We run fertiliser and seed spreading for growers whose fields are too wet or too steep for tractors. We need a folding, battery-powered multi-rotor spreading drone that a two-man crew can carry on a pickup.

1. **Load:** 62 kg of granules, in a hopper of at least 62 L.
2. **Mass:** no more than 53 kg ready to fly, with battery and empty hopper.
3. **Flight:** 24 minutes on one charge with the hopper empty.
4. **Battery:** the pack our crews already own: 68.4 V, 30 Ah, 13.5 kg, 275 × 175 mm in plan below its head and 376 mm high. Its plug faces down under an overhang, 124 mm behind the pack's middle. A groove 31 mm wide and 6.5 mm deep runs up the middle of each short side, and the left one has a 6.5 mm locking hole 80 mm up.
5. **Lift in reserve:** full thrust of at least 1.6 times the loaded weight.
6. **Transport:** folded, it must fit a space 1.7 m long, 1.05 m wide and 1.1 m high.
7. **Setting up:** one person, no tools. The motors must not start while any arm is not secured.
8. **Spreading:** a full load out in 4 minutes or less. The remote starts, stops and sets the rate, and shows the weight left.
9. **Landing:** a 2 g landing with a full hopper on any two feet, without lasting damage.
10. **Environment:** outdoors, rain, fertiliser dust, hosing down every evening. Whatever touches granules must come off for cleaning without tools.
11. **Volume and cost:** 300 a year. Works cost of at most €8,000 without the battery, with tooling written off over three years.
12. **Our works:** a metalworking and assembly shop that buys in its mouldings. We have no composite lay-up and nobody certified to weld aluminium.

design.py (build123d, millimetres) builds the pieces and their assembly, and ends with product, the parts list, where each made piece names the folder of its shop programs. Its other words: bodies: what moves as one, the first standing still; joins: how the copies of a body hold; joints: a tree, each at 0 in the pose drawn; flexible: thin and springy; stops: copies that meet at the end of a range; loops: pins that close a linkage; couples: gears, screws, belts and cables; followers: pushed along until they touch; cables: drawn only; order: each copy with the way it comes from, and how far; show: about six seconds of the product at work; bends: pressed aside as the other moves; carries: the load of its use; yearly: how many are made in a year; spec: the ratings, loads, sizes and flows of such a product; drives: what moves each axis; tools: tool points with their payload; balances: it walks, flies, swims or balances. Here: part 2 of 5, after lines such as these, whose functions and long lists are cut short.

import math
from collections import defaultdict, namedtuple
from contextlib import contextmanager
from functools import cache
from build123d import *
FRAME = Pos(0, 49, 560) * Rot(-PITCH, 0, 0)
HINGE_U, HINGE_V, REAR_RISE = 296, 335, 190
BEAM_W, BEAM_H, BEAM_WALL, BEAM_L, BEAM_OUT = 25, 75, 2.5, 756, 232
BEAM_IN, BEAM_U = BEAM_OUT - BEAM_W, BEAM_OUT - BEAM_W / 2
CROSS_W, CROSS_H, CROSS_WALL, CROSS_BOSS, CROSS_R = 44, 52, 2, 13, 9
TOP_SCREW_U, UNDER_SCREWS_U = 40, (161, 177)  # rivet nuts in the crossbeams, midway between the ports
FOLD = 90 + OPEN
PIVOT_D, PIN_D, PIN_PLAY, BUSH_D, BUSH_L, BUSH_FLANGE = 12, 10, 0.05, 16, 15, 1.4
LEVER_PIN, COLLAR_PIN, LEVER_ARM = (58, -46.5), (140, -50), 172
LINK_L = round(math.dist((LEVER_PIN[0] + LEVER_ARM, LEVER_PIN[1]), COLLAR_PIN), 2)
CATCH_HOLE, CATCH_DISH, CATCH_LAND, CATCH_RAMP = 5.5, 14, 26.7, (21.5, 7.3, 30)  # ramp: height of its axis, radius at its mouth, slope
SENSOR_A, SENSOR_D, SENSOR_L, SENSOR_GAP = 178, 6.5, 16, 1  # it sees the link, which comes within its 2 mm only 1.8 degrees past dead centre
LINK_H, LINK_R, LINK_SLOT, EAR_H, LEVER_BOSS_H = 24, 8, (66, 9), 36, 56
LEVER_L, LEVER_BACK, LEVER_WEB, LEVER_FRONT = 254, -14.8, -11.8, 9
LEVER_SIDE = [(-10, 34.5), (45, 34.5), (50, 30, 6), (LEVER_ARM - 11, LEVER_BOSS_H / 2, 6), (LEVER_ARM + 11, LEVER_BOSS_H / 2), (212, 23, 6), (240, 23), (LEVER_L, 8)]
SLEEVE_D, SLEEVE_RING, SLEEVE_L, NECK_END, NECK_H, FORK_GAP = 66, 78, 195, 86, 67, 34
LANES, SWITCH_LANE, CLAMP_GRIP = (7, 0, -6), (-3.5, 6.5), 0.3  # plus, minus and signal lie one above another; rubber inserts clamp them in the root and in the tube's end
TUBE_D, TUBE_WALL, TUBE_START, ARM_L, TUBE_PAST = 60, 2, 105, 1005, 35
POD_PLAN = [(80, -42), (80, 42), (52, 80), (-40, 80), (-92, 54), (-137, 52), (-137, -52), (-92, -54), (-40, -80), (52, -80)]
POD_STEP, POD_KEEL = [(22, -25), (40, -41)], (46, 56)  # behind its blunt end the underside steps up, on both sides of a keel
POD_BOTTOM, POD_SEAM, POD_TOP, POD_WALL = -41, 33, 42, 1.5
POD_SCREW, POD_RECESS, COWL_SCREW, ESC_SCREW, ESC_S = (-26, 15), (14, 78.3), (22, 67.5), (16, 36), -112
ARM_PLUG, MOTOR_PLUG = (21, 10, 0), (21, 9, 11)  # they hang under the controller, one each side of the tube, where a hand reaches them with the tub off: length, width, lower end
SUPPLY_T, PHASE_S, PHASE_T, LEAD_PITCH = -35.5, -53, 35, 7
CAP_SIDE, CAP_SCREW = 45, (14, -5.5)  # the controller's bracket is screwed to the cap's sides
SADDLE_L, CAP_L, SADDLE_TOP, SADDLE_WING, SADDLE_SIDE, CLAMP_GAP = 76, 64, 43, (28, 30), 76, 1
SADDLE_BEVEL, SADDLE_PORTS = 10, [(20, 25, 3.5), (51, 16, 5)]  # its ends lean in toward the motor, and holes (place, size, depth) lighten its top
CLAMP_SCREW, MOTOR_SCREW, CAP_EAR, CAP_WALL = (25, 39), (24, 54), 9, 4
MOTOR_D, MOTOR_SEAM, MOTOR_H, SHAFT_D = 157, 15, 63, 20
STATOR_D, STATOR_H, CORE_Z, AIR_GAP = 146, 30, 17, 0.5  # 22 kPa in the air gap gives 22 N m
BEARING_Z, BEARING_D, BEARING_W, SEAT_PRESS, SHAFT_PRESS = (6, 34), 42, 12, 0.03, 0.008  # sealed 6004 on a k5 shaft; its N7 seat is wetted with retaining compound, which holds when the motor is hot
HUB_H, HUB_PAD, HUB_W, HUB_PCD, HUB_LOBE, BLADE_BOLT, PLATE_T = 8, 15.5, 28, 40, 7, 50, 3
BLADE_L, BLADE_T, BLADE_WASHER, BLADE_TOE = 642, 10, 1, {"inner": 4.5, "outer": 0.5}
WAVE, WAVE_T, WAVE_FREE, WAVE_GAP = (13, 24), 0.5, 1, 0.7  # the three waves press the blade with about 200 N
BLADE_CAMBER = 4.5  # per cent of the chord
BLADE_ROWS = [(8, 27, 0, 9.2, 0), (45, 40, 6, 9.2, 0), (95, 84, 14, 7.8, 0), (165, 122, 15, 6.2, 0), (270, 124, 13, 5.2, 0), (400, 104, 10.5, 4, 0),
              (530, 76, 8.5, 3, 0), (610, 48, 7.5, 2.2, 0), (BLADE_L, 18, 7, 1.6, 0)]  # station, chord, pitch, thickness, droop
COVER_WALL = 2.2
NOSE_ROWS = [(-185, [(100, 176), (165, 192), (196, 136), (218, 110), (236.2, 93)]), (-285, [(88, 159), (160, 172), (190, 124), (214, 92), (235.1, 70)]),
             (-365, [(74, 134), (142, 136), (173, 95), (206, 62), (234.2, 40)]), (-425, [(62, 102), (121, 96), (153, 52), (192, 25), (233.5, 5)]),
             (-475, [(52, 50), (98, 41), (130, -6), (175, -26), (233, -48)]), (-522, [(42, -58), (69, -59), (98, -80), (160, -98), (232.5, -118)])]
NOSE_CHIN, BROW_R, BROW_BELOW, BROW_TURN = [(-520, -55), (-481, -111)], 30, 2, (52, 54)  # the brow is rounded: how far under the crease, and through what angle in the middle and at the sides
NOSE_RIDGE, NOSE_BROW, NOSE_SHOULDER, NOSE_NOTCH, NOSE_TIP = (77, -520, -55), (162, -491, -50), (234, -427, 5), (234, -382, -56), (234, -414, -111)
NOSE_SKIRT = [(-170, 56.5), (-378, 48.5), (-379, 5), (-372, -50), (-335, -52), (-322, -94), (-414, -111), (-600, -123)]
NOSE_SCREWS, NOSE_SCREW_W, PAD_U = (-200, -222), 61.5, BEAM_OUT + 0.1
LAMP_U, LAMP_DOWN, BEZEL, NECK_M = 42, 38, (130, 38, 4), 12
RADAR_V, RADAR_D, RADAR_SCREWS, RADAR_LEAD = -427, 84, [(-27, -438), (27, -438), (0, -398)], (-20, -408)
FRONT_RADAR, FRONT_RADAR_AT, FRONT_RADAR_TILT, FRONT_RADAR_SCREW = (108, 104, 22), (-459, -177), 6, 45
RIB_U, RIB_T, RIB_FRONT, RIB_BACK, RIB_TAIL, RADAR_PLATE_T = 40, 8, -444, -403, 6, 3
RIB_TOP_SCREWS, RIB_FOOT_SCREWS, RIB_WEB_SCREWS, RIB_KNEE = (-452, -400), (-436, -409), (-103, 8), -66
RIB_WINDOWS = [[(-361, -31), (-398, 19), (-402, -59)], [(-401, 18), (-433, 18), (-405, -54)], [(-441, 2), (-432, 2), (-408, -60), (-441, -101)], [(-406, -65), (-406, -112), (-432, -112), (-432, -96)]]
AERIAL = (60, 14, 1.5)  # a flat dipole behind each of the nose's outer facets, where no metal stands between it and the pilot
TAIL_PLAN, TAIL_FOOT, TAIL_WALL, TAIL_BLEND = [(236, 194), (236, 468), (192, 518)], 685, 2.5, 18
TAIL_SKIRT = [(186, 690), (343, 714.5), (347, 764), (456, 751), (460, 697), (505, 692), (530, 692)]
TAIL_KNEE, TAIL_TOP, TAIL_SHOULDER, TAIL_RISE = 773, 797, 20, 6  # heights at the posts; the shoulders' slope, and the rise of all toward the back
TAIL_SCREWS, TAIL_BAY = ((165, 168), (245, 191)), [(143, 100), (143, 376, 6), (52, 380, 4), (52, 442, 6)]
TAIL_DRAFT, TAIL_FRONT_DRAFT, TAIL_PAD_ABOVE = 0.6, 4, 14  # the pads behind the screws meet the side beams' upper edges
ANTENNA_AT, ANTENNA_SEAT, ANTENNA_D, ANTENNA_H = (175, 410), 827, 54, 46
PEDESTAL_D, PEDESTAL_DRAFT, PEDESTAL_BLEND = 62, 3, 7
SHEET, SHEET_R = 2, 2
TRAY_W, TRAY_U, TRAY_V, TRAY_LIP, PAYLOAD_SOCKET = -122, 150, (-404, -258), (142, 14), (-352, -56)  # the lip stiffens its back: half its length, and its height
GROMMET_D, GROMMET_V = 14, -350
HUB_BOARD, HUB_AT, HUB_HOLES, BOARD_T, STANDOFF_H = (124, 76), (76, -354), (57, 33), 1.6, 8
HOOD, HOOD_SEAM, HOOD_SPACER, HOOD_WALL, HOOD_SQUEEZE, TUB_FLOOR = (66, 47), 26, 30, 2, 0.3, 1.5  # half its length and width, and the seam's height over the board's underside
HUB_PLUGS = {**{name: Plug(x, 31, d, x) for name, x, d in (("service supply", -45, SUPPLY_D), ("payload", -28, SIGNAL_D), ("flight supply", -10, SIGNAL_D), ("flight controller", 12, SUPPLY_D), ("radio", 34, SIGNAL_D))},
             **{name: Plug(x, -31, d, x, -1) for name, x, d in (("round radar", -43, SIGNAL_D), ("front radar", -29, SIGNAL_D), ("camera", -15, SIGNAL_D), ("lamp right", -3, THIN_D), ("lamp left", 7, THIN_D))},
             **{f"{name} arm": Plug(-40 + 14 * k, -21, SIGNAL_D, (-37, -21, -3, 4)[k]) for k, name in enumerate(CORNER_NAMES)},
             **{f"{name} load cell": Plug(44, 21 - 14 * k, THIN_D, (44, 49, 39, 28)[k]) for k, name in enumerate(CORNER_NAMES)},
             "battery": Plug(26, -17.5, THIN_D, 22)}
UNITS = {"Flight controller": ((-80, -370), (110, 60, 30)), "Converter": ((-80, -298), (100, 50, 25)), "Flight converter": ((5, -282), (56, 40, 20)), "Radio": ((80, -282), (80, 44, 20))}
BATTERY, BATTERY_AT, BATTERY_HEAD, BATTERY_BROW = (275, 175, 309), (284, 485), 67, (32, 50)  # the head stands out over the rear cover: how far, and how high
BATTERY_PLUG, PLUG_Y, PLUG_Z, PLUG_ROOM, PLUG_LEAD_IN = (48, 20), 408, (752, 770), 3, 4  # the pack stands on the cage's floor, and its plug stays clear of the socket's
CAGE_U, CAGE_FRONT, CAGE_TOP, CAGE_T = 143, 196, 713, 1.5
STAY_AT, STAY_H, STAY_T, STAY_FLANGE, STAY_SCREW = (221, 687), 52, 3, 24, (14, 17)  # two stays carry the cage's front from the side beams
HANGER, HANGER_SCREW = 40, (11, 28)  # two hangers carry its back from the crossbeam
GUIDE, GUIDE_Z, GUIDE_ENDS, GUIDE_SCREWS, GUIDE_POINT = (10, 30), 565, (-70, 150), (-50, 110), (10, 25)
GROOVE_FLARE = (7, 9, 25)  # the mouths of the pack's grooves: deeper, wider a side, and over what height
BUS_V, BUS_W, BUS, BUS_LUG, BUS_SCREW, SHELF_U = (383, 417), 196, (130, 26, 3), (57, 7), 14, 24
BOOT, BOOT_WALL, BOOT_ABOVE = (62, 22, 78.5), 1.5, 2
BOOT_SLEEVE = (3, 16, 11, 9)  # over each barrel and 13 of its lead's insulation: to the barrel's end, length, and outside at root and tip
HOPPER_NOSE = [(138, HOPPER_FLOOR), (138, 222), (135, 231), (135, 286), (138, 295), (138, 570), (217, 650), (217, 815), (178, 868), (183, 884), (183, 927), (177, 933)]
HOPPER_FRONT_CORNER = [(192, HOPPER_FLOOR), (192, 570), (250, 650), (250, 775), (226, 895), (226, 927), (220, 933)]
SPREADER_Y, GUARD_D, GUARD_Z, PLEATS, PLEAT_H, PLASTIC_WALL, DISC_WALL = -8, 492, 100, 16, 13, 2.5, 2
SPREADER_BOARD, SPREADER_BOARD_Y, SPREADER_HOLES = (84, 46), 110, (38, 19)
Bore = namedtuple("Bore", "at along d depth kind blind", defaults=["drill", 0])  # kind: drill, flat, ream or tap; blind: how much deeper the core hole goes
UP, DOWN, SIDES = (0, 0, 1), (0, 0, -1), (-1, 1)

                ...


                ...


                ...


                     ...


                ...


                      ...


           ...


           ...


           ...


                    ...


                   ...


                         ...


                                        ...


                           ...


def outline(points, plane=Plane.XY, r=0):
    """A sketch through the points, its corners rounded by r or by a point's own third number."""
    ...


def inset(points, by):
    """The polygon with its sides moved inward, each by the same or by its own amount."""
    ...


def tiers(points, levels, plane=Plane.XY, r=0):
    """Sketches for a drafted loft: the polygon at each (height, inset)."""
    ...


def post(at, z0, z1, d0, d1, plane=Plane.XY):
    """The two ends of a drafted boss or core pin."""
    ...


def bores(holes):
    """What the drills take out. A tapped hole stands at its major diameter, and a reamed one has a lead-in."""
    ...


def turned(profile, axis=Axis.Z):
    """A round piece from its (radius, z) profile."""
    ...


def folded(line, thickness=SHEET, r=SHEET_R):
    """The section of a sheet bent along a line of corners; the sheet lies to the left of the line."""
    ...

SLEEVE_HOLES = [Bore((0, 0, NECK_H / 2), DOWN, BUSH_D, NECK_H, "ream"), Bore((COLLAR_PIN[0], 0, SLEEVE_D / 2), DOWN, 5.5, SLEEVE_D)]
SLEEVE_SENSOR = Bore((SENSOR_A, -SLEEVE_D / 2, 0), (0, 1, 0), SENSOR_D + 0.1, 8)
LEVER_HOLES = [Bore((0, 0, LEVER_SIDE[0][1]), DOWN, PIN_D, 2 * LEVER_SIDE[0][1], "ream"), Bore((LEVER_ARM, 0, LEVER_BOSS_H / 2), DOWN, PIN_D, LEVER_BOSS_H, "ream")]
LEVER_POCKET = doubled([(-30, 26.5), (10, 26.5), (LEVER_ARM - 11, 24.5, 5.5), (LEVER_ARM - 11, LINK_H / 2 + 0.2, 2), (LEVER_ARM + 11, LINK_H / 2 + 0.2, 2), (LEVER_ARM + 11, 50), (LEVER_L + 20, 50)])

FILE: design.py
LEVER_SLOT, LEVER_PANEL = (LEVER_L - 23, 30, 10), (6, LEVER_ARM - 16, 46, 1.5)  # between the flanges the web is thinner: from, to, width, depth
CATCH_AT = tuple(Vector(COLLAR_PIN) - Vector(LEVER_PIN))[:2]  # where the collar pin stands in the shut lever
LEVER_CATCH = {up: [Bore((*CATCH_AT, up * LEVER_SIDE[2][1]), (0, 0, -up), CATCH_DISH, LEVER_SIDE[2][1] - CATCH_LAND, "flat"), Bore((*CATCH_AT, up * CATCH_LAND), (0, 0, -up), CATCH_HOLE, 2)] for up in SIDES}
LEVER_RAMPS = [Bore((CATCH_AT[0], LEVER_FRONT, up * CATCH_RAMP[0]), (0, -1, 0), 2 * CATCH_RAMP[1], CATCH_RAMP[1] / tan(CATCH_RAMP[2])) for up in SIDES]


def lever_panel():
    start, end, wide, _ = LEVER_PANEL
    return outline(box(start, end, -wide / 2, wide / 2), xz(LEVER_WEB), 5.5)


def make_lock_lever():
    with BuildPart() as lever:
        extrude(outline(doubled(LEVER_SIDE), xz(LEVER_BACK)), LEVER_FRONT - LEVER_BACK, dir=(0, 1, 0))
        extrude(outline(LEVER_POCKET, xz(LEVER_WEB)), 30, dir=(0, 1, 0), mode=Mode.SUBTRACT)
        extrude(lever_panel(), LEVER_PANEL[3], dir=(0, -1, 0), mode=Mode.SUBTRACT)
        with BuildSketch(Plane.XZ), Locations((LEVER_SLOT[0], 0)):
            SlotOverall(*LEVER_SLOT[1:])
        extrude(amount=30, both=True, mode=Mode.SUBTRACT)
        add([Solid.make_cone(ramp.d / 2, 0, ramp.depth, Plane(ramp.at, z_dir=ramp.along)) for ramp in LEVER_RAMPS], mode=Mode.SUBTRACT)
        add(bores([*LEVER_HOLES, *LEVER_CATCH[-1], *LEVER_CATCH[1]]), mode=Mode.SUBTRACT)
    return lever.part


def folded_lock():
    """The lever's and the link's angles with the arm folded, from the triangle of the three pins."""
    reach = Vector(COLLAR_PIN).rotate(Axis.Z, FOLD) - Vector(LEVER_PIN)
    lever = math.degrees(math.atan2(reach.Y, reach.X) - math.acos((LEVER_ARM ** 2 + reach.length ** 2 - LINK_L ** 2) / (2 * LEVER_ARM * reach.length)))
    link = reach - Vector(polar(LEVER_ARM, lever))
    return lever, math.degrees(math.atan2(link.Y, link.X))


LEVER_FOLDED, LINK_FOLDED = folded_lock()
LOCK_TURN = round(180 + math.degrees(math.asin(-CATCH_AT[1] / LINK_L)) - LINK_FOLDED + LEVER_FOLDED, 2)  # the link's turn on its lever, from folded to shut
LINK_HOLES = [Bore((x, 0, LINK_H / 2), DOWN, PIN_D, LINK_H, "ream") for x in (0, LINK_L)]


def make_lock_link():
    with BuildPart() as link:
        with BuildSketch(), Locations((LINK_L / 2, 0)):
            SlotCenterToCenter(LINK_L, 2 * LINK_R)
            SlotOverall(*LINK_SLOT, mode=Mode.SUBTRACT)
        extrude(amount=LINK_H / 2, both=True)
        add(bores(LINK_HOLES), mode=Mode.SUBTRACT)
    return link.part


def make_arm_tube():
    with BuildPart() as tube:
        with BuildSketch(yz(TUBE_START)):
            Circle(TUBE_D / 2)
            Circle(TUBE_D / 2 - TUBE_WALL, mode=Mode.SUBTRACT)
        extrude(amount=ARM_L + TUBE_PAST - TUBE_START)
        add(bores([SLEEVE_HOLES[1], SLEEVE_SENSOR._replace(d=SENSOR_D + 0.5, depth=SLEEVE_D), Bore((ARM_L, 0, -TUBE_D / 2), UP, 4.1, TUBE_WALL + 1)]), mode=Mode.SUBTRACT)
    return tube.part


# ---------------------------------------------------------------- motor pod and rotor

SADDLE_HOLES = ([Bore((s, t, CLAMP_GAP), UP, 5, 15, "tap", 2.5) for s, t in four(*CLAMP_SCREW)] + [Bore((s, t, SADDLE_TOP - 5), UP, 6.5, 5) for s, t in four(*MOTOR_SCREW)]
                + [Bore((s, t, SADDLE_WING[0]), UP, 3.4, SADDLE_WING[1] - SADDLE_WING[0]) for s, t in four(*COWL_SCREW)]
                + [Bore((0, side * t, SADDLE_TOP), DOWN, d, depth) for side in SIDES for t, d, depth in SADDLE_PORTS]
                + [Bore((POD_SCREW[0], side * SADDLE_SIDE, POD_SCREW[1]), (0, -side, 0), 4, 4, "tap") for side in SIDES])
CAP_HOLES = [Bore((s, t, -CLAMP_GAP - CAP_EAR), UP, 5.5, CAP_EAR) for s, t in four(*CLAMP_SCREW)]
CAP_KEY = Bore((0, 0, -TUBE_D / 2 - CAP_WALL), UP, 4, CAP_WALL + 0.5, "tap")  # its screw enters the tube and sets the motor upright
CAP_TAPS = [Bore((s, t, CAP_SCREW[1]), (0, -math.copysign(1, t), 0), 4, 8, "tap", 2.5) for s, t in four(CAP_SCREW[0], CAP_SIDE)]


def saddle_section():
    low, high = SADDLE_WING
    half = [(CAP_SIDE, CLAMP_GAP), (CAP_SIDE, 21), (41, 25), (41, SADDLE_TOP - 5), (61, SADDLE_TOP - 5), (61, low), (SADDLE_SIDE - 4, low), (SADDLE_SIDE - 4, 10), (SADDLE_SIDE, 10), (SADDLE_SIDE, high), (63, high), (63, SADDLE_TOP)]
    voids = [outline([(side * t, h) for t, h in [(38, 22), (38, SADDLE_TOP - 3.5), (2, SADDLE_TOP - 3.5), (2, 33), (9, 32), (17, 28.5), (26, 21), (31.5, 11), (34, 11), (34, 22)]], r=1) for side in SIDES]
    return outline(mirrored(half), r=0.8).cut(disc(TUBE_D), *voids).face()


def cap_section():
    with BuildSketch() as section:
        Circle(TUBE_D / 2 + CAP_WALL)
        add(outline(box(-CAP_SIDE, CAP_SIDE, -CLAMP_GAP - CAP_EAR, -CLAMP_GAP), r=0.8))
        Circle(TUBE_D / 2, mode=Mode.SUBTRACT)
        add(outline(box(-50, 50, -CLAMP_GAP, 50)), mode=Mode.SUBTRACT)
    return section.face()


def saddle_end(h): return SADDLE_L / 2 - h * tan(SADDLE_BEVEL)


def make_motor_saddle():
    with BuildPart() as saddle:
        extrude(Plane.YZ * saddle_section(), SADDLE_L / 2, both=True)
        extrude(outline(mirrored([(SADDLE_L / 2, 0), (saddle_end(SADDLE_TOP), SADDLE_TOP)]), Plane.XZ), SADDLE_SIDE + 1, both=True, mode=Mode.INTERSECT)
        add(bores(SADDLE_HOLES), mode=Mode.SUBTRACT)
    return saddle.part


def make_saddle_cap():
    with BuildPart() as cap:
        extrude(Plane.YZ * cap_section(), CAP_L / 2, both=True)
        add(bores([*CAP_HOLES, CAP_KEY, *CAP_TAPS]), mode=Mode.SUBTRACT)
    return cap.part


CRADLE_PLACE = Plane((0, 0, POD_SEAM), x_dir=(0, 1, 0), z_dir=DOWN).location  # the controller's bracket lies web up: its y is s
ESC_PLUGS = ((ARM_PLUG, SUPPLY_T), (MOTOR_PLUG, PHASE_T))
CRADLE_DEPTH, CRADLE_WEB = POD_SEAM + CLAMP_GAP + CAP_EAR + 1, 21
CRADLE_LINE = [(side * (CAP_SIDE + SHEET), z) for side, z in ((-1, CRADLE_DEPTH), (-1, 0), (1, 0), (1, CRADLE_DEPTH))]


def make_controller_bracket():
    back, front, end = ESC_S - CRADLE_WEB, ESC_S + CRADLE_WEB, CAP_SCREW[0] + 7
    side = [(back, -1), (front, -1), (front, 7), (-CAP_L / 2, CRADLE_DEPTH - 20), (end, CRADLE_DEPTH - 13, 3), (end, CRADLE_DEPTH, 3), (-CAP_L / 2, CRADLE_DEPTH), (back + 6, 20, 4), (back, 7)]
    with BuildPart() as bracket:
        extrude(outline(folded(CRADLE_LINE), Plane.XZ), 200, both=True)
        extrude(outline(side, Plane.YZ), 60, both=True, mode=Mode.INTERSECT)
        extrude(plug_windows(Plane(CRADLE_PLACE.inverse() * Pos(0, 0, POD_SEAM))), SHEET, dir=UP, mode=Mode.SUBTRACT)
        extrude([disc(4.5, at=(t, ESC_S + s)) for s, t in four(*ESC_SCREW)], SHEET, mode=Mode.SUBTRACT)
        extrude([disc(4.5, Plane.YZ, (side * CAP_SCREW[0], POD_SEAM - CAP_SCREW[1])) for side in SIDES], 60, both=True, mode=Mode.SUBTRACT)
    return bracket.part


def plug_windows(plane):
    """The controller's two sockets pass here."""
    return [outline(inset(box(ESC_S - length / 2, ESC_S + length / 2, t - width / 2, t + width / 2), -0.4), plane, 2) for (length, width, _), t in ESC_PLUGS]


POD_DRAFT, POD_NOTCH = 1, TUBE_D + 1.2
TUB_HOLES = [Bore((POD_SCREW[0], side * POD_RECESS[1], POD_SCREW[1]), (0, -side, 0), 4.5, 3) for side in SIDES]
TUB_RECESSES = [Bore((POD_SCREW[0], side * 80, POD_SCREW[1]), (0, -side, 0), POD_RECESS[0], 80 - POD_RECESS[1], "flat") for side in SIDES]


def tub_form(wall=0, past=0):
    """The tub's outside, or with wall the room in it."""
    with BuildPart() as form:
        depth = POD_SEAM - POD_BOTTOM
        lean = [depth * tan(9 if k == 5 else POD_DRAFT) for k in range(len(POD_PLAN))]
        loft([outline(inset(POD_PLAN, [wall + by * (POD_SEAM - z) / depth for by in lean]), xy(z)) for z in (POD_BOTTOM + wall, POD_SEAM + past)], ruled=True)
        (back, high), (front, low) = POD_STEP
        for side in SIDES:
            recess = [(-150, side * 100), (-150, side * POD_KEEL[0]), (front, side * POD_KEEL[0]), (front, side * 100)], [(-150, side * 100), (-150, side * POD_KEEL[1]), (back, side * POD_KEEL[1]), (back, side * 100)]
            loft([outline(inset(plan, -0.55 * wall), xy(z + wall)) for plan, z in zip(recess, (low, high))], ruled=True, mode=Mode.SUBTRACT)
        for side in SIDES if wall else ():  # pads behind the screws' recesses
            pad = box(POD_SCREW[0] - 9, POD_SCREW[0] + 9, side * SADDLE_SIDE, side * 90)
            loft(tiers(pad, [(POD_BOTTOM, -0.55), (POD_SEAM + past, 0.2)]), ruled=True, mode=Mode.SUBTRACT)
    return form.part


def make_pod_tub(holes=(*TUB_RECESSES, *TUB_HOLES)):
    with BuildPart() as tub:
        add(tub_form())
        add(tub_form(POD_WALL, 1), mode=Mode.SUBTRACT)
        notch = mirrored([(POD_NOTCH / 2 + 1, 60), (POD_NOTCH / 2, -POD_NOTCH / 2, POD_NOTCH / 2 - 0.3)])
        extrude(outline(notch, yz(-150)), 40, mode=Mode.SUBTRACT)
        extrude([disc(4, xy(POD_BOTTOM), (s, 0)) for s in (-90, 55)], POD_WALL, mode=Mode.SUBTRACT)  # drains
        add(bores(holes), mode=Mode.SUBTRACT)
    return tub.part


POD_OCTAGON = [*POD_PLAN[:4], (-86, 57), (-86, -57), *POD_PLAN[-2:]]


def cowl_form():
    with BuildPart() as form:
        loft(tiers(POD_PLAN, [(POD_SEAM, 0), (POD_SEAM + POD_WALL, 0.1)]), ruled=True)
        loft(tiers(POD_OCTAGON, [(POD_SEAM + POD_WALL, 0.3), (POD_TOP, 8)]), ruled=True)
    return form.part


def make_pod_cowl():
    with BuildPart() as cowl:
        add(cowl_form())
        loft(tiers(POD_OCTAGON, [(POD_SEAM, POD_WALL), (POD_TOP - POD_WALL, 8.9)]), ruled=True, mode=Mode.SUBTRACT)
        for at in four(*COWL_SCREW):
            loft(post(at, SADDLE_WING[1], POD_TOP - 1, 6.4, 6.8))
            extrude(disc(2.4, xy(SADDLE_WING[1]), at), 9, mode=Mode.SUBTRACT)
        loft(tiers(box(-136.6, -134.4, -POD_NOTCH / 2, POD_NOTCH / 2), [(13, 0.3), (POD_SEAM, 0)]), ruled=True)  # tongue that closes the tub's notch
        extrude(disc(POD_NOTCH, yz(-140)), 10, mode=Mode.SUBTRACT)
        extrude(outline(box(-saddle_end(POD_SEAM) - 1, saddle_end(POD_SEAM) + 1, -63.6, 63.6), xy(POD_SEAM), 0.5), 12, mode=Mode.SUBTRACT)
        extrude(outline(box(PHASE_S - MOTOR_PLUG[0] / 2 - 1, 0, PHASE_T - 5.5, PHASE_T + 5.5), xy(POD_SEAM), 2), 12, mode=Mode.SUBTRACT)  # the motor's plug goes down through this notch
        extrude(plug_windows(xy(POD_SEAM)), 5, mode=Mode.SUBTRACT)
        extrude([outline(box(ESC_S - ESC_FEET[0] - 0.3, ESC_S + ESC_FEET[0] + 0.3, t - ESC_FEET[1] - 0.3, t + ESC_FEET[1] + 0.3), xy(POD_SEAM), 2) for t in (-ESC_SCREW[1], ESC_SCREW[1])], 5, mode=Mode.SUBTRACT)
    return cowl.part


ESC_H, ESC_FEET = 38, (19.5, 4)  # its feet stand through the cowl, on the bracket
ESC_HOLES = [Bore((s, t, -POD_WALL), UP, 4, 8, "tap") for s, t in four(*ESC_SCREW)]


def make_speed_controller():
    with BuildPart() as case:
        loft(tiers(box(-24, 25, -51, 51), [(0, 0), (ESC_H - 5, 1), (ESC_H, 5)]), ruled=True)
        with BuildSketch(xy(4)), Locations((25, 0)), GridLocations(0, 7, 1, 12):  # fins face the motor, in its draught
            Rectangle(14, 4)
        extrude(amount=ESC_H - 10, mode=Mode.SUBTRACT)
        extrude(outline([(-25, -24), (-20, -17), (-20, 17), (-25, 24)], xy(4)), ESC_H - 12, mode=Mode.SUBTRACT)
        extrude([outline(box(-ESC_FEET[0], ESC_FEET[0], t - ESC_FEET[1], t + ESC_FEET[1]), r=2) for t in (-ESC_SCREW[1], ESC_SCREW[1])], -POD_WALL)
        for (length, width, end), t in ESC_PLUGS:  # each socket with its plug in it
            extrude(outline(box(-length / 2, length / 2, t - width / 2, t + width / 2), r=2), end - POD_SEAM - POD_WALL)
        add(bores(ESC_HOLES), mode=Mode.SUBTRACT)
    return case.part


STATOR_HOLES = [Bore((s, t, 0), UP, 6, 10, "tap") for s, t in four(*MOTOR_SCREW)]
ROTOR_HOLES = [Bore((*polar(HUB_PCD / 2, 45 + 90 * k), MOTOR_H), DOWN, 5, 9, "tap") for k in range(4)] + [Bore((0, 0, BEARING_Z[0]), UP, 6, 14, "tap")]


def make_motor_stator():
    r, seat, (low, high) = MOTOR_D / 2, (BEARING_D - SEAT_PRESS) / 2, BEARING_Z
    with BuildPart() as stator:
        revolve(outline([(seat, 0), (r - 5, 0), (r, 5), (r, MOTOR_SEAM), (r - 3, MOTOR_SEAM), (r - 3, 11), (27, 11), (27, 30), (48, 30), (48, CORE_Z), (STATOR_D / 2, CORE_Z), (STATOR_D / 2, CORE_Z + STATOR_H),
                         (48, CORE_Z + STATOR_H), (48, 37), (27, 37), (27, high + BEARING_W), (seat, high + BEARING_W), (seat, high), (seat - 2.5, high), (seat - 2.5, low + BEARING_W), (seat, low + BEARING_W)], Plane.XZ), Axis.Z)
        with BuildSketch(xy(CORE_Z)), PolarLocations(STATOR_D / 2 - 7, 36):  # winding slots
            Rectangle(16, 2.5)
        extrude(amount=STATOR_H, mode=Mode.SUBTRACT)
        add(bores(STATOR_HOLES), mode=Mode.SUBTRACT)
    return stator.part


def make_motor_rotor():
    r, (low, high), magnet = MOTOR_D / 2, BEARING_Z, STATOR_D / 2 + AIR_GAP
    with BuildPart() as rotor:
        revolve(outline([(0, low), ((SHAFT_D + SHAFT_PRESS) / 2, low), ((SHAFT_D + SHAFT_PRESS) / 2, high + BEARING_W), (13, high + BEARING_W), (13, 50), (26, 52), (28, 59), (r - 8, 59), (r - 3, 55), (r - 3, CORE_Z + STATOR_H), (magnet, CORE_Z + STATOR_H), (magnet, CORE_Z),
                         (r - 3, CORE_Z), (r - 3, MOTOR_SEAM + 0.7), (r, MOTOR_SEAM + 0.7), (r, MOTOR_H - 6), (r - 6, MOTOR_H), (SHAFT_D / 2, MOTOR_H), (SHAFT_D / 2, MOTOR_H + 3), (0, MOTOR_H + 3)], Plane.XZ), Axis.Z)
        extrude([Rot(0, 0, 22.5 * k) * outline(box(-12, 12, 47, 54), yz(r - 6), 2.5) for k in range(16)], 8, mode=Mode.SUBTRACT)
        add(bores(ROTOR_HOLES), mode=Mode.SUBTRACT)
    return rotor.part


HUB_BORES = ([Bore((0, 0, HUB_H), DOWN, SHAFT_D, HUB_H, "ream")] + [Bore((*h.at[:2], HUB_H), DOWN, 5.5, HUB_H) for h in ROTOR_HOLES[:4]]
             + [Bore((0, side * BLADE_BOLT, HUB_PAD), DOWN, 8, HUB_PAD, "tap") for side in SIDES])
BLADE_STACK = BLADE_T + 2 * BLADE_WASHER + WAVE_GAP
BLADE_SLEEVE = box(4.1, 5.95, 0, BLADE_STACK)


def make_blade_hub():
    with BuildPart() as hub:
        with BuildSketch() as plan:
            SlotCenterToCenter(2 * BLADE_BOLT, HUB_W, rotation=90)
            Circle(HUB_PCD / 2 - 3)
            with PolarLocations(HUB_PCD / 2, 4, start_angle=45):
                Circle(HUB_LOBE)
            fillet([v for v in plan.vertices() if abs(v.Y) < 30 and abs(v.Y) > 1 and abs(v.X) < HUB_PCD / 2 - 3], 3.5)
        extrude(amount=HUB_PAD)
        extrude(outline(box(-40, 40, HUB_W / 2 - BLADE_BOLT, BLADE_BOLT - HUB_W / 2), xy(HUB_H)), HUB_PAD, mode=Mode.SUBTRACT)
        add(bores(HUB_BORES), mode=Mode.SUBTRACT)
    return hub.part


def make_blade_plate():
    with BuildPart() as plate:
        with BuildSketch():
            SlotCenterToCenter(2 * BLADE_BOLT, HUB_W, rotation=90)
            with Locations(*((0, side * BLADE_BOLT) for side in SIDES)):
                Circle(4.2, mode=Mode.SUBTRACT)
        extrude(amount=PLATE_T)
    return plate.part


def make_blade_sleeve(): return turned(BLADE_SLEEVE)


def make_wave_washer():
    rise = WAVE_FREE - WAVE_T
    rims = [Edge.make_spline([(*polar(d / 2, 15 * k), rise * (1 + cos(45 * k)) / 2) for k in range(24)], periodic=True) for d in WAVE]
    with BuildPart() as washer:
        extrude(Face.make_surface_from_curves(*rims), WAVE_T, dir=UP)
    return washer.part


def aerofoil(x, chord, pitch, thickness, droop, hand):
    """A cambered section with its leading edge toward +y, or toward -y on the other hand."""
    def at(along, up):
        y, z = chord * (0.5 - 0.1 * min(x / 95, 1) - along), up * thickness + chord * BLADE_CAMBER / 12.5 * min(x / 165, 1) * (along * (1 - along) - 0.1)
        return Vector(x, hand * (y * cos(pitch) - z * sin(pitch)), y * sin(pitch) + z * cos(pitch) + droop)
    upper, lower = ([at(along, side * up) for along, up in ((1, 0.08), (0.55, 0.5), (0.08, 0.85), (0, 0.12))] for side in (1, -1))
    return Face(Wire([Edge.make_bezier(*upper), Edge.make_line(upper[-1], lower[-1]), Edge.make_bezier(*lower[::-1]), Edge.make_line(lower[0], upper[0])]))


def blade(hand):
    with BuildPart() as piece:
        loft([aerofoil(*row, hand) for row in BLADE_ROWS])
        Cylinder(16, BLADE_T)
        Hole(6)
    return piece.part


def make_blade_ccw(): return blade(1)
def make_blade_cw(): return blade(-1)


# ---------------------------------------------------------------- covers and sensors

def nose_section(v, half, wall):
    """A section of the nose. The room inside lies back, down and in from the skin."""
    inward = (0, 0.35, 0.55, 0.45, 1)
    panel, ridge, foot, crown, edge = ((u - wall * k, w - wall * 0.8) for (u, w), k in zip(half, inward))
    def other(p): return -p[0], p[1]
    with BuildSketch() as section:
        with BuildLine():
            Polyline(foot, ridge, panel, other(panel), other(ridge), other(foot))
            ThreePointArc(other(foot), other(crown), other(edge))
            Polyline(other(edge), (-edge[0], -150 - wall), (edge[0], -150 - wall), edge)
            ThreePointArc(edge, crown, foot)
        make_face()
    return xz(v + wall * 0.8) * section.face()


def facet(side, *corners):
    a, b, c = ((side * u, v, w) for u, v, w in corners)
    normal = (Vector(b) - Vector(a)).cross(Vector(c) - Vector(a))
    return Plane(a, z_dir=normal if normal.Y < 0 else -normal)


CHIN = Plane((0, *NOSE_CHIN[0]), x_dir=(1, 0, 0), z_dir=(0, NOSE_CHIN[1][1] - NOSE_CHIN[0][1], NOSE_CHIN[0][0] - NOSE_CHIN[1][0]))
BEZEL_PLACE = CHIN.location * Pos(0, -LAMP_DOWN, 0)
NOSE_HOLES = ([Bore(tuple(point(BEZEL_PLACE, u, 0, 0)), tuple(-CHIN.z_dir), NECK_M + 0.5, COVER_WALL) for u in (-LAMP_U, 0, LAMP_U)]
              + [Bore((side * 237, v, NOSE_SCREW_W), (-side, 0, 0), 4.5, 6) for side in SIDES for v in NOSE_SCREWS])


def over_brow(plane, start, end, turn, wall):
    """What lies outside a facet of the chin, and outside the round by which it turns back into the top."""
    along = (Vector(end) - Vector(start)).normalized()
    up = along.cross(plane.z_dir)
    up *= math.copysign(1, up.Z)
    across = Plane(plane.origin + up * (up.dot(Vector(start) - plane.origin) - BROW_BELOW), x_dir=up, z_dir=up.cross(plane.z_dir))
    corner, leg = Vector(-wall * tan(turn / 2), -wall), Vector(polar(300, -turn))
    return extrude(outline([(-300, -wall), (corner.X, corner.Y, BROW_R - wall), tuple(corner + leg)[:2], (300, 300), (-300, 300)], across), 400, both=True, mode=Mode.PRIVATE)


@cache
def nose_form(wall=0):
    with BuildPart() as form:
        loft([nose_section(v, half, wall) for v, half in NOSE_ROWS])
        add(over_brow(CHIN, CHIN.origin, CHIN.origin + CHIN.x_dir, BROW_TURN[0], wall), mode=Mode.SUBTRACT)
        for side in SIDES:
            ridge, brow = ((side * u, v, w) for u, v, w in (NOSE_RIDGE, NOSE_BROW))
            add(over_brow(facet(side, NOSE_RIDGE, NOSE_BROW, NOSE_TIP), ridge, brow, BROW_TURN[1], wall), mode=Mode.SUBTRACT)
        for side in SIDES:  # two facets meet in a notch between the shoulder and the pointed tip
            notch = Solid.make_box(140, 200, 200, Plane((side * 190 - 70, -540, -140)))
            for corner in (NOSE_SHOULDER, NOSE_TIP):
                notch = split(notch, facet(side, corner, NOSE_NOTCH, NOSE_BROW).offset(-wall), Keep.TOP, mode=Mode.PRIVATE)
            add(notch, mode=Mode.SUBTRACT)
        for side in SIDES if wall else ():  # pads that the screws draw onto the side beams
            extrude(outline(box(side * PAD_U, side * 240, NOSE_SCREW_W - 4, NOSE_SCREW_W + 4), xz(NOSE_ROWS[0][0] + 5)), 170, mode=Mode.SUBTRACT)
    return form.part

def nose_trims():
    """What is left open: behind for the hopper, and below for the hinges and legs."""
    with BuildPart() as behind:
        front, corner = HOPPER_NOSE[7][0] + 4, (HOPPER_FRONT_CORNER[3][0] + 4) * math.sqrt(2)
        extrude(outline(mirrored([(corner - front, -front), (230, 230 - corner), (260, 228 - corner), (260, 0)]), Plane(FRAME.inverse()).offset(400)), 500)
    with BuildPart() as below:
        extrude(outline([*NOSE_SKIRT, (NOSE_SKIRT[-1][0], -250), (NOSE_SKIRT[0][0], -250)], Plane.YZ), 300, both=True)
        loft([outline(box(-u, u, 20, 60), xz(v)) for u, v in ((228, -385), (224, -335))], mode=Mode.SUBTRACT)
    return [behind.part, below.part]


def radar_opening(): return Solid.make_cone(RADAR_D / 2 + 1, RADAR_D / 2 + 3.5, 250, Plane((0, RADAR_V, 0)))


def make_nose_cover():
    with BuildPart() as cover:
        add(nose_form())
        add(nose_form(COVER_WALL), mode=Mode.SUBTRACT)
        add(nose_trims(), mode=Mode.SUBTRACT)
        add(radar_opening(), mode=Mode.SUBTRACT)
        add(bores(NOSE_HOLES), mode=Mode.SUBTRACT)
    return cover.part


def bezel_form():
    length, width, height = BEZEL
    with BuildPart() as form:
        loft(tiers(box(-length / 2, length / 2, -width / 2, width / 2), [(0, 0), (height - 1, 0.1), (height, 1)], r=width / 2 - 3), ruled=True)
        loft(tiers(box(-length / 2, length / 2, -width / 2, width / 2), [(height - 1.5, 4.5), (height, 3.5)], r=width / 2 - 3), ruled=True, mode=Mode.SUBTRACT)
    return form.part


def make_lamp_bezel():
    with BuildPart() as bezel:
        add(bezel_form())
        extrude([disc(NECK_M + 0.5, at=(u, 0)) for u in (-LAMP_U, 0, LAMP_U)], BEZEL[2], mode=Mode.SUBTRACT)
    return bezel.part


def make_lamp(): return turned([(0, -14), (NECK_M / 2, -14), (NECK_M / 2, 0), (11.5, 0), (11.5, 3), (10, 4), (9, 3), (5, 4.5), (0, 5)])
def make_camera(): return turned([(0, -14), (NECK_M / 2, -14), (NECK_M / 2, 0), (11.5, 0), (11, 13), (10, 15), (6, 15), (6, 14), (0, 14.5)])


RADAR_SEAT, RADAR_BASE_H = CROSS_H / 2 + RADAR_PLATE_T, 95
RADAR_HOLES = [Bore((u, v - RADAR_V, 0), UP, 4, 10, "tap") for u, v in RADAR_SCREWS]


def make_radar_base():
    with BuildPart() as base:
        Cylinder(RADAR_D / 2, RADAR_BASE_H, align=(Align.CENTER, Align.CENTER, Align.MIN))
        add(bores(RADAR_HOLES), mode=Mode.SUBTRACT)
    return base.part


def make_radome(): return turned([(0, 0), (RADAR_D / 2 + 1, 0), (RADAR_D / 2 + 1, 13), (RADAR_D / 2 - 1, 15), (RADAR_D / 2 - 2, 97, 3), (0, 98)])


RIB_TOP, RIB_FOOT, RIB_EDGE, DRIVER_D = CROSS_H / 2, TRAY_W + SHEET, RIB_U + RIB_T / 2, 10
RIB_PLAN = [(7 - HINGE_V, -RIB_TOP), (7 - HINGE_V, -RIB_TOP - RIB_TAIL), (-7 - HINGE_V, -RIB_TOP - RIB_TAIL, 6), (RIB_BACK, RIB_KNEE, 6), (RIB_BACK, RIB_FOOT), (RIB_FRONT, RIB_FOOT), (RIB_FRONT, RIB_TOP - 8, 3.5),
            (RIB_TOP_SCREWS[0] - 5, RIB_TOP - 8), (RIB_TOP_SCREWS[0] - 5, RIB_TOP), (RIB_TOP_SCREWS[1] + 5, RIB_TOP), (-HINGE_V - CROSS_W / 2 - 2, -RIB_TOP, 3.5)]
RIB_HOLES = [*(Bore((v, RIB_TOP, RIB_T / 2), (0, -1, 0), 4, 8, "tap", 3 * (k > 0)) for k, v in enumerate(RIB_TOP_SCREWS)), *(Bore((v, RIB_FOOT, RIB_T / 2), (0, 1, 0), 4, 9 + k, "tap", 2.5 * (k == 0)) for k, v in enumerate(RIB_FOOT_SCREWS)),
             *(Bore((RIB_FRONT, w, RIB_T / 2), (1, 0, 0), 4, 7.5, "tap", 2.5) for w in RIB_WEB_SCREWS), Bore((-HINGE_V, -RIB_TOP - RIB_TAIL, RIB_T / 2), (0, 1, 0), 4.5, RIB_TAIL)]
BRACKET_SCREWS = [(side * RIB_U, v) for side in SIDES for v in RIB_FOOT_SCREWS]


def make_radar_plate():
    holes = [(5.5, (side * TOP_SCREW_U, -HINGE_V)) for side in SIDES] + [(4.5, (side * RIB_U, v)) for side in SIDES for v in RIB_TOP_SCREWS] + [(4.5, p) for p in RADAR_SCREWS] + [(16, RADAR_LEAD)]
    with BuildPart() as plate:
        with BuildSketch():
            add(outline(box(-TOP_SCREW_U - 7, TOP_SCREW_U + 7, RIB_TOP_SCREWS[0] - 7, 9 - HINGE_V), r=6))
            add(outline(mirrored([(12, -378), (TOP_SCREW_U - 8, -HINGE_V - 8)]), r=5), mode=Mode.SUBTRACT)
            add([disc(d, at=p) for d, p in holes], mode=Mode.SUBTRACT)
        extrude(amount=RADAR_PLATE_T)
    return plate.part


def make_nose_rib():  # its x is v and its y is w
    with BuildPart() as rib:
        extrude(outline(RIB_PLAN), RIB_T)
        extrude([outline(window, r=3.5) for window in RIB_WINDOWS], RIB_T, mode=Mode.SUBTRACT)
        add(bores(RIB_HOLES), mode=Mode.SUBTRACT)
    return rib.part


def make_nose_web():  # a cross between four screws
    half = (RIB_WEB_SCREWS[1] - RIB_WEB_SCREWS[0]) / 2
    with BuildPart() as web:
        with BuildSketch():
            for side in SIDES:
                SlotCenterToCenter(2 * math.hypot(RIB_U, half), 14, rotation=side * math.degrees(math.atan2(half, RIB_U)))
            with Locations(*four(RIB_U, half)):
                Circle(2.25, mode=Mode.SUBTRACT)
        extrude(amount=SHEET)
    return web.part


def aerial_place(side):
    a, b, c = (Vector(side * u, v, w) for u, v, w in (NOSE_NOTCH, NOSE_BROW, NOSE_SHOULDER))
    inward = -facet(side, NOSE_NOTCH, NOSE_BROW, NOSE_SHOULDER).z_dir
    return Plane((a + b + c) / 3 + inward * COVER_WALL, x_dir=b - c, z_dir=inward).location


def make_link_aerial():
    with BuildPart() as aerial:
        Box(*AERIAL, align=(Align.CENTER, Align.CENTER, Align.MIN))
    return aerial.part


FRONT_RADAR_PLACE = Pos(0, *FRONT_RADAR_AT) * Rot(90 - FRONT_RADAR_TILT, 0, 0)  # z looks ahead
FRONT_RADAR_HOLES = [Bore((x, y, FRONT_RADAR[2]), DOWN, 7, 3, "flat") for x, y in four(FRONT_RADAR_SCREW, FRONT_RADAR_SCREW - 2)]
UNDER_TRAY = Plane(FRONT_RADAR_PLACE.inverse() * Pos(0, 0, TRAY_W))
BRACKET_DEPTH, BRACKET_LIP = 52, 16
BRACKET_HOLES = [Bore(tuple(UNDER_TRAY.from_local_coords((*p, 0))), tuple(-UNDER_TRAY.z_dir), 4.5, PLASTIC_WALL) for p in BRACKET_SCREWS]
BRACKET_PORT = Bore((0, 0, 0), DOWN, 16, PLASTIC_WALL)  # the radar's lead passes here


def make_front_radar():
    w, h, depth = FRONT_RADAR
    plan = mirrored([(w / 2 - 7, -h / 2), (w / 2, 7 - h / 2), (w / 2, h / 2 - 7), (w / 2 - 7, h / 2)])
    with BuildPart() as radar:
        loft(tiers(plan, [(0, 0), (10, 0), (10.5, 1.5), (12, 1.5), (12.5, 0), (depth - 3, 0), (depth, 2.5)]), ruled=True)
        add(bores([*FRONT_RADAR_HOLES, *(hole._replace(d=3.8, depth=depth) for hole in FRONT_RADAR_HOLES)]), mode=Mode.SUBTRACT)
    return radar.part


def bracket_form(wall=0):
    w, h, _ = FRONT_RADAR
    plan = mirrored([(w / 2 - 7, -h / 2 - 2), (w / 2 + 2, 7 - h / 2), (w / 2 + 2, h)])
    with BuildPart() as form:
        loft(tiers(plan, [(-wall, wall), (-BRACKET_DEPTH - wall, wall - BRACKET_DEPTH * tan(3))]), ruled=True)
        split(bisect_by=UNDER_TRAY.offset(-wall), keep=Keep.BOTTOM)
    return form.part


def make_radar_bracket(holes=(*BRACKET_HOLES, BRACKET_PORT)):
    with BuildPart() as bracket:
        add(bracket_form())
        add(bracket_form(PLASTIC_WALL), mode=Mode.SUBTRACT)
        extrude(outline([(-70, -BRACKET_LIP), (18, -BRACKET_LIP - 2), (54, -BRACKET_DEPTH - 1), (54, -70), (-70, -70)], Plane.YZ), 80, both=True, mode=Mode.SUBTRACT)
        for hole in FRONT_RADAR_HOLES:
            loft(post(hole.at[:2], -1, -13, 7.6, 7.2))
            loft(post(hole.at[:2], 0, -13, 2.6, 2.9), mode=Mode.SUBTRACT)
        add(bores(holes), mode=Mode.SUBTRACT)
    return bracket.part


TAIL_SEATS = [tuple(point(FRAME, 0, v, w))[1:] for v, w in TAIL_SCREWS]
TAIL_HOLES = [Bore((side * 237, y, z), (-side, 0, 0), 4.5, 6) for side in SIDES for y, z in TAIL_SEATS]


def tail_side(z): return TAIL_PLAN[0][0] - (z - TAIL_FOOT) * tan(TAIL_DRAFT)


def tail_form(wall=0):
    """The cover's outside, or with wall the room in it: upright walls, sloping shoulders and top, and a pedestal for each antenna."""
    plan, rise = anticlockwise(mirrored(TAIL_PLAN)), (-tan(TAIL_RISE), 1)
    drafts = [TAIL_FRONT_DRAFT if a[1] == b[1] == TAIL_PLAN[0][1] else TAIL_DRAFT for a, b in zip(plan, plan[1:] + plan[:1])]
    roofs = [Plane((0, ANTENNA_AT[1], TAIL_TOP), z_dir=(0, *rise)), Plane((0, TAIL_PLAN[-1][1], TAIL_KNEE), z_dir=(0, 1, 1)),
             *(Plane((side * TAIL_PLAN[0][0], ANTENNA_AT[1], TAIL_KNEE), z_dir=(side * tan(TAIL_SHOULDER), *rise)) for side in SIDES)]
    with BuildPart() as form:
        loft([outline(inset(plan, [wall + (z - TAIL_FOOT) * tan(draft) for draft in drafts]), xy(z)) for z in (TAIL_FOOT - wall, ANTENNA_SEAT)], ruled=True)
        for roof in roofs:
            split(bisect_by=roof.offset(-wall), keep=Keep.BOTTOM)
        fillet([edge for edge in form.edges() if edge.center().Z > TAIL_FOOT + 1 and edge.center().Y > TAIL_PLAN[0][1] + 50], TAIL_BLEND - wall)
        for side in SIDES:
            at, top = (side * ANTENNA_AT[0], ANTENNA_AT[1]), PEDESTAL_D - 2 * wall
            foot = top + 2 * (ANTENNA_SEAT - wall - TAIL_KNEE) * tan(PEDESTAL_DRAFT)
            add(Solid.make_cone(foot / 2, top / 2, ANTENNA_SEAT - wall - TAIL_KNEE, Plane((*at, TAIL_KNEE), x_dir=(0, 1, 0))))
            pedestal = min(form.faces().filter_by(GeomType.CONE), key=lambda face: (face.center() - Vector(*at, TAIL_TOP)).length)
            fillet([edge for edge in pedestal.edges() if edge.geom_type != GeomType.LINE and edge.center().Z < ANTENNA_SEAT - 10], PEDESTAL_BLEND + wall)
            for y, z in TAIL_SEATS if wall else ():  # pads
                pad = box(side * PAD_U, side * 245, y - 5, y + 5)
                loft(tiers(pad, [(height, (z + TAIL_PAD_ABOVE - height) * tan(TAIL_DRAFT)) for height in (TAIL_FOOT - wall, TAIL_KNEE + 8)]), mode=Mode.SUBTRACT)
    return form.part


def make_rear_cover(holes=TAIL_HOLES):
    with BuildPart() as cover:
        add(tail_form())
        add(tail_form(TAIL_WALL), mode=Mode.SUBTRACT)
        extrude(outline([*TAIL_SKIRT, (TAIL_SKIRT[-1][0], 600), (TAIL_SKIRT[0][0], 600)], Plane.YZ), 260, both=True, mode=Mode.SUBTRACT)
        extrude(outline(mirrored([(BEAM_OUT + 0.6, TAIL_FOOT), (BEAM_OUT + 0.3, 719)]), xz(TAIL_PLAN[0][1] + 8)), 12, mode=Mode.SUBTRACT)  # the side beams pass the front wall
        bay = anticlockwise(mirrored(TAIL_BAY))
        loft([outline([(*q, *p[2:]) for p, q in zip(bay, inset(bay, by))], xy(z)) for z, by in ((TAIL_FOOT - 5, -1.5), (ANTENNA_SEAT, 0))], ruled=True, mode=Mode.SUBTRACT)
        extrude([disc(NECK_M + 0.5, xy(ANTENNA_SEAT), (side * ANTENNA_AT[0], ANTENNA_AT[1])) for side in SIDES], -TAIL_WALL, mode=Mode.SUBTRACT)
        add(bores(holes), mode=Mode.SUBTRACT)
    return cover.part


def make_antenna(): return turned([(0, -12), (NECK_M / 2, -12), (NECK_M / 2, 0), (ANTENNA_D / 2, 0), (ANTENNA_D / 2 - 0.5, ANTENNA_H, 2), (0, ANTENNA_H)])


# ---------------------------------------------------------------- avionics and supply

EAR_U = UNDER_SCREWS_U[1] + 8
TRAY_LINE = [(-EAR_U, -CROSS_H / 2 - SHEET), (-TRAY_U, -CROSS_H / 2 - SHEET), (-TRAY_U, TRAY_W), (TRAY_U, TRAY_W), (TRAY_U, -CROSS_H / 2 - SHEET), (EAR_U, -CROSS_H / 2 - SHEET)]
TRAY_EAR, LIP_SET = (-HINGE_V - 28, -HINGE_V + 28), 2 * (SHEET + SHEET_R)


def unit_screws(name):
    length, width, _ = UNITS[name][1]
    return [(side * (length / 2 - 7), side * (width / 2 - 7)) for side in SIDES]


def make_avionics_tray():
    with BuildPart() as tray:
        extrude(outline(folded(TRAY_LINE), xz(TRAY_V[1])), TRAY_V[1] - TRAY_V[0])
        for edge, past in zip(TRAY_V, TRAY_EAR):
            beyond = edge + (edge - past)
            extrude(outline([(edge, TRAY_W + 12), (past, -CROSS_H / 2 - 14), (past, 0), (beyond, 0), (beyond, TRAY_W + 12)], Plane.YZ), 200, both=True, mode=Mode.SUBTRACT)
        extrude(outline(mirrored([(TRAY_U - 8, TRAY_V[0]), (RIB_EDGE + 16, RIB_FRONT - 7, 10)]), xy(TRAY_W)), SHEET)
        back = TRAY_V[1] + LIP_SET
        extrude(outline(folded([(TRAY_V[1], TRAY_W), (back, TRAY_W), (back, TRAY_W + TRAY_LIP[1])]), Plane.YZ), TRAY_LIP[0], both=True)
        holes = [(DRIVER_D, p) for p in RADAR_SCREWS] + [(4.5, p) for p in BRACKET_SCREWS] + [(GROMMET_D, (0, GROMMET_V))]
        holes += [(4.2, (HUB_AT[0] + u, HUB_AT[1] + v)) for u, v in four(*HUB_HOLES)] + [(4.5, (at[0] + u, at[1] + v)) for name, (at, _) in UNITS.items() for u, v in unit_screws(name)]
        extrude([disc(d, xy(TRAY_W), p) for d, p in holes], SHEET, mode=Mode.SUBTRACT)
        extrude([disc(5.5, xy(-CROSS_H / 2), (side * u, -HINGE_V)) for side in SIDES for u in UNDER_SCREWS_U], -SHEET, mode=Mode.SUBTRACT)
        extrude(disc(NECK_M + 0.5, yz(TRAY_U), PAYLOAD_SOCKET), -SHEET, mode=Mode.SUBTRACT)
    return tray.part


def unit_holes(name): return [Bore((*p, 0), UP, 4, 8, "tap") for p in unit_screws(name)]


def finned_case(name):
    length, width, height = UNITS[name][1]
    with BuildPart() as case:
        extrude(outline(box(-length / 2, length / 2, -width / 2, width / 2), r=5), height)
        with BuildSketch(xy(height)), GridLocations(7, 0, length // 7 - 3, 1):
            Rectangle(4, width)
        extrude(amount=-6, mode=Mode.SUBTRACT)
        add(bores(unit_holes(name)), mode=Mode.SUBTRACT)
    return case.part


def make_flight_controller(): return finned_case("Flight controller")
def make_converter(): return finned_case("Converter")
def make_flight_converter(): return finned_case("Flight converter")
def make_radio(): return finned_case("Radio")


def board(size, holes):
    with BuildPart() as laminate:
        with BuildSketch():
            Rectangle(*size)
            with Locations(*four(*holes)):
                Circle(1.6, mode=Mode.SUBTRACT)
        extrude(amount=BOARD_T)
    return laminate.part


def make_hub_board(): return board(HUB_BOARD, HUB_HOLES)
def make_spreader_board(): return board(SPREADER_BOARD, SPREADER_HOLES)


HOOD_ROOF, TUB_UNDER = BOARD_T + HOOD_SPACER, SHEET - STANDOFF_H


def hood_form(end, rim):
    """Tub or hood from its closed end to its rim, in the board's own axes."""
    with BuildPart() as form:
        loft(tiers(box(-HOOD[0], HOOD[0], -HOOD[1], HOOD[1]), [(end, abs(rim - end) * tan(1)), (rim, 0)], r=5), ruled=True)
    return form.part


def hub_shell(end, floor, rim, hole):
    with BuildPart() as shell:
        add(hood_form(end, rim))
        loft(tiers(box(-HOOD[0], HOOD[0], -HOOD[1], HOOD[1]), [(floor, HOOD_WALL + abs(rim - floor) * tan(1)), (rim, HOOD_WALL)], r=5), ruled=True, mode=Mode.SUBTRACT)
        extrude([disc(plug.d - CLAMP_GRIP, xz(plug.way * HOOD[1]), (plug.notch, HOOD_SEAM)) for plug in HUB_PLUGS.values()], 2 * HOOD_WALL, both=True, mode=Mode.SUBTRACT)
        extrude([disc(hole, xy(end), p) for p in four(*HUB_HOLES)], floor - end, mode=Mode.SUBTRACT)
    return shell.part


def make_hub_tub(): return hub_shell(TUB_UNDER, TUB_UNDER + TUB_FLOOR, HOOD_SEAM, 4)  # its floor is stretched over the standoffs
def make_hub_hood(): return hub_shell(HOOD_ROOF + HOOD_WALL, HOOD_ROOF, HOOD_SEAM - HOOD_SQUEEZE, 3.2)


def make_hood_spacer():
    with BuildPart() as spacer:
        with BuildSketch():
            RegularPolygon(2.5, 6, major_radius=False)
        extrude(amount=HOOD_SPACER)
        extrude(disc(3), -6)
        add(bores([SPACER_TAP]), mode=Mode.SUBTRACT)
    return spacer.part


SPACER_TAP = Bore((0, 0, HOOD_SPACER), DOWN, 3, 7, "tap")
CAGE_FLOOR = BATTERY_AT[1] - CAGE_T
CAGE_LINE = [(-CAGE_U, CAGE_TOP), (-CAGE_U, CAGE_FLOOR), (CAGE_U, CAGE_FLOOR), (CAGE_U, CAGE_TOP)]
STAY_LINE = [(0, -STAY_FLANGE), (0, 0), (BEAM_IN - CAGE_U - STAY_T, 0), (BEAM_IN - CAGE_U - STAY_T, STAY_FLANGE + STAY_T)]
HANGER_LINE, HANGER_W = [(0, HANGER), (0, 0), (HANGER, 0)], REAR_RISE - CROSS_H / 2
CAGE_SCREWS = ([(STAY_AT[0] - STAY_SCREW[0], STAY_AT[1] + up * STAY_SCREW[1]) for up in SIDES]
               + [tuple(point(FRAME, 0, HINGE_V + end * HANGER_SCREW[0], HANGER_W - HANGER_SCREW[1]))[1:] for end in SIDES])
CLINCH_D = 6.4


def make_battery_cage():
    y, back = BATTERY_AT[0], BATTERY_AT[0] + BATTERY[1] / 2 + 4
    tab_y, tab_z = CAGE_SCREWS[-1]
    side = [(CAGE_FRONT, CAGE_FLOOR - 1), (back, CAGE_FLOOR - 1), (back, tab_z - 55), (tab_y + 10, tab_z - 10, 5), (tab_y + 10, tab_z + 12, 5), (back, tab_z + 16, 3), (back, CAGE_TOP, 12), (CAGE_FRONT, CAGE_TOP, 3)]
    with BuildPart() as cage:
        extrude(outline(folded(CAGE_LINE, CAGE_T), Plane.XZ), 500, both=True)
        extrude(outline(side, Plane.YZ), 220, both=True, mode=Mode.INTERSECT)
        extrude([outline(box(x - 48, x + 48, y - 62, y + 62), xy(CAGE_FLOOR), 12) for x in (-60, 60)], CAGE_T, mode=Mode.SUBTRACT)
        extrude([disc(4.5, Plane.YZ, (y, GUIDE_Z + z)) for z in GUIDE_SCREWS] + [disc(5.5, Plane.YZ, p) for p in CAGE_SCREWS], 220, both=True, mode=Mode.SUBTRACT)
        extrude(disc(8.5, Plane.YZ, (y, GUIDE_Z)), 220, mode=Mode.SUBTRACT)
    return cage.part


def make_cage_stay():
    with BuildPart() as stay:
        extrude(outline(folded(STAY_LINE, STAY_T, STAY_T), Plane.XZ), STAY_H / 2, both=True)
        for d, z in ((CLINCH_D, -STAY_SCREW[0]), (5.5, STAY_T + STAY_SCREW[0])):
            extrude([disc(d, Plane.YZ, (up * STAY_SCREW[1], z)) for up in SIDES], 80, both=True, mode=Mode.SUBTRACT)
    return stay.part


def make_cage_hanger():
    with BuildPart() as hanger:
        extrude(outline(folded(HANGER_LINE), Plane.XZ), HANGER / 2, both=True)
        extrude([disc(5.5, at=(u - CAGE_U, 0)) for u in UNDER_SCREWS_U], SHEET, mode=Mode.SUBTRACT)
        extrude([disc(CLINCH_D, Plane.YZ, (end * HANGER_SCREW[0], HANGER_SCREW[1])) for end in SIDES], SHEET, mode=Mode.SUBTRACT)
    return hanger.part


GUIDE_HOLES = [Bore((0, y, 0), UP, d, GUIDE[0], "tap") for y, d in (*((y, 4) for y in GUIDE_SCREWS), (0, 8))]


def make_battery_guide():
    (low, high), (tip, taper) = GUIDE_ENDS, GUIDE_POINT
    with BuildPart() as guide:
        extrude(outline(mirrored([(GUIDE[1] / 2, low), (GUIDE[1] / 2, high - taper), (tip / 2, high)]), r=2), GUIDE[0])
        extrude([outline(box(-7, 7, *sorted(math.copysign(at, y) for at in (12, abs(y) - 9))), r=5) for y in GUIDE_SCREWS], GUIDE[0], mode=Mode.SUBTRACT)
        add(bores(GUIDE_HOLES), mode=Mode.SUBTRACT)
    return guide.part


def plug_plan(plane, y, by=0): return outline(inset(box(-BATTERY_PLUG[0] / 2, BATTERY_PLUG[0] / 2, y - BATTERY_PLUG[1] / 2, y + BATTERY_PLUG[1] / 2), -by), plane, 3 + by)


def make_battery():
    x, y, z = BATTERY
    back, end = PLUG_Y - BATTERY_AT[0], PLUG_Z[0] - BATTERY_AT[1]
    floor, half = CAGE_U - CAGE_T - GUIDE[0] - 0.5, GUIDE[1] / 2 + 0.5
    with BuildPart() as pack:
        extrude(outline(box(-x / 2, x / 2, -y / 2, y / 2), r=8), z + BATTERY_HEAD)
        extrude(outline(box(-x / 2, x / 2, 0, y / 2 + BATTERY_BROW[0]), xy(z + BATTERY_HEAD), 8), -BATTERY_BROW[1])
        chamfer([edge for k in (0, -1) for edge in pack.faces().sort_by(Axis.Z)[k].edges()], 4)
        extrude(outline(box(-46, 46, 0, back + 17), xy(z), 6), BATTERY_HEAD - 8)
        loft([plug_plan(xy(height), back, by) for height, by in ((end, -1.5), (end + 2, 0), (z + 5, 0))], ruled=True)
        for side in SIDES:  # the grooves' flared mouths find the guides, and push the plunger back
            rows = ((0, *GROOVE_FLARE[:2]), (GROOVE_FLARE[2], 0, 0), (z - 40, 0, 0))
            loft([outline(box(side * (floor - deeper), side * x, -half - wider, half + wider), xy(height)) for height, deeper, wider in rows], ruled=True, mode=Mode.SUBTRACT)
        extrude([outline(box(-70, 70, side * 12, side * 50), xy(z + BATTERY_HEAD), 8) for side in SIDES], -45, mode=Mode.SUBTRACT)  # the handle's wells
        extrude(outline(box(-62, 62, z + 24, z + 48), Plane.XZ, 8), 14, both=True, mode=Mode.SUBTRACT)
        extrude([outline(box(y / 2 - 16, y / 2 + 4, z + 32, z + 54), yz(side * x / 2), 3) for side in SIDES], 3, both=True, mode=Mode.SUBTRACT)  # buttons
        extrude(disc(6.5, yz(x / 2), (0, GUIDE_Z - BATTERY_AT[1])), -14, mode=Mode.SUBTRACT)  # the plunger's seat
    return pack.part


SOCKET_TOP, SOCKET_WALL = REAR_RISE + CROSS_H / 2, 7
SOCKET_TAPS = [Bore((side * BUS_SCREW, v, BUS_W), DOWN, 6, 12, "tap") for side in SIDES for v in BUS_V]


def make_battery_socket():
    plumb, (front, back) = Plane(FRAME.inverse()), (sum(BUS_V) / 2 + side * (BOOT[0] / 2 + BOOT_WALL + 1) for side in SIDES)
    with BuildPart() as socket:
        extrude(outline(box(-TOP_SCREW_U - 8, TOP_SCREW_U + 8, HINGE_V - 21, HINGE_V + 26), xy(SOCKET_TOP), 4), 5)
        extrude(outline([(HINGE_V + 23, SOCKET_TOP + 4), (HINGE_V + 23, BUS_W - 16), (back, BUS_W - 16), (back, BUS_W), (front, BUS_W), (front, SOCKET_TOP + 4)], Plane.YZ), SHELF_U, both=True)
        extrude(plug_plan(plumb.offset(PLUG_Z[1]), PLUG_Y, SOCKET_WALL), -33)
        rows = ((PLUG_Z[0] - PLUG_ROOM, 0.2), (PLUG_Z[1] - 1.5 * PLUG_LEAD_IN, 0.2), (PLUG_Z[1], PLUG_LEAD_IN))
        loft([plug_plan(plumb.offset(z), PLUG_Y, by) for z, by in rows], ruled=True, mode=Mode.SUBTRACT)
        add(bores([*SOCKET_TAPS, *(Bore((side * TOP_SCREW_U, HINGE_V, SOCKET_TOP), UP, 5.5, 5) for side in SIDES)]), mode=Mode.SUBTRACT)
    return socket.part


def make_bus_bar():
    with BuildPart() as bar:
        with BuildSketch():
            RectangleRounded(*BUS[:2], 2)
            with Locations(*((side * BUS_SCREW, 0) for side in SIDES)):
                Circle(3.25, mode=Mode.SUBTRACT)
            with Locations(*four(*BUS_LUG)):
                Circle(2.65, mode=Mode.SUBTRACT)
        extrude(amount=BUS[2])
    return bar.part


BOOT_BARRELS = [(v + lane * BUS_LUG[1] - sum(BUS_V) / 2, BUS[2] + 4 - BOOT_ABOVE) for v in BUS_V for lane in SIDES]


def boot_form():
    """A soft cup over half of both bus bars. The two boots meet over the middle."""
    wide, high, deep = BOOT
    with BuildPart() as form:
        loft(tiers(inset(box(-wide / 2, wide / 2, -high / 2, high / 2), -BOOT_WALL), [(0, 0), (deep, 0.7)], r=4), ruled=True)
        for at in BOOT_BARRELS:
            loft(post(at, deep, deep + BOOT_SLEEVE[1], *BOOT_SLEEVE[2:]))
    return form.part
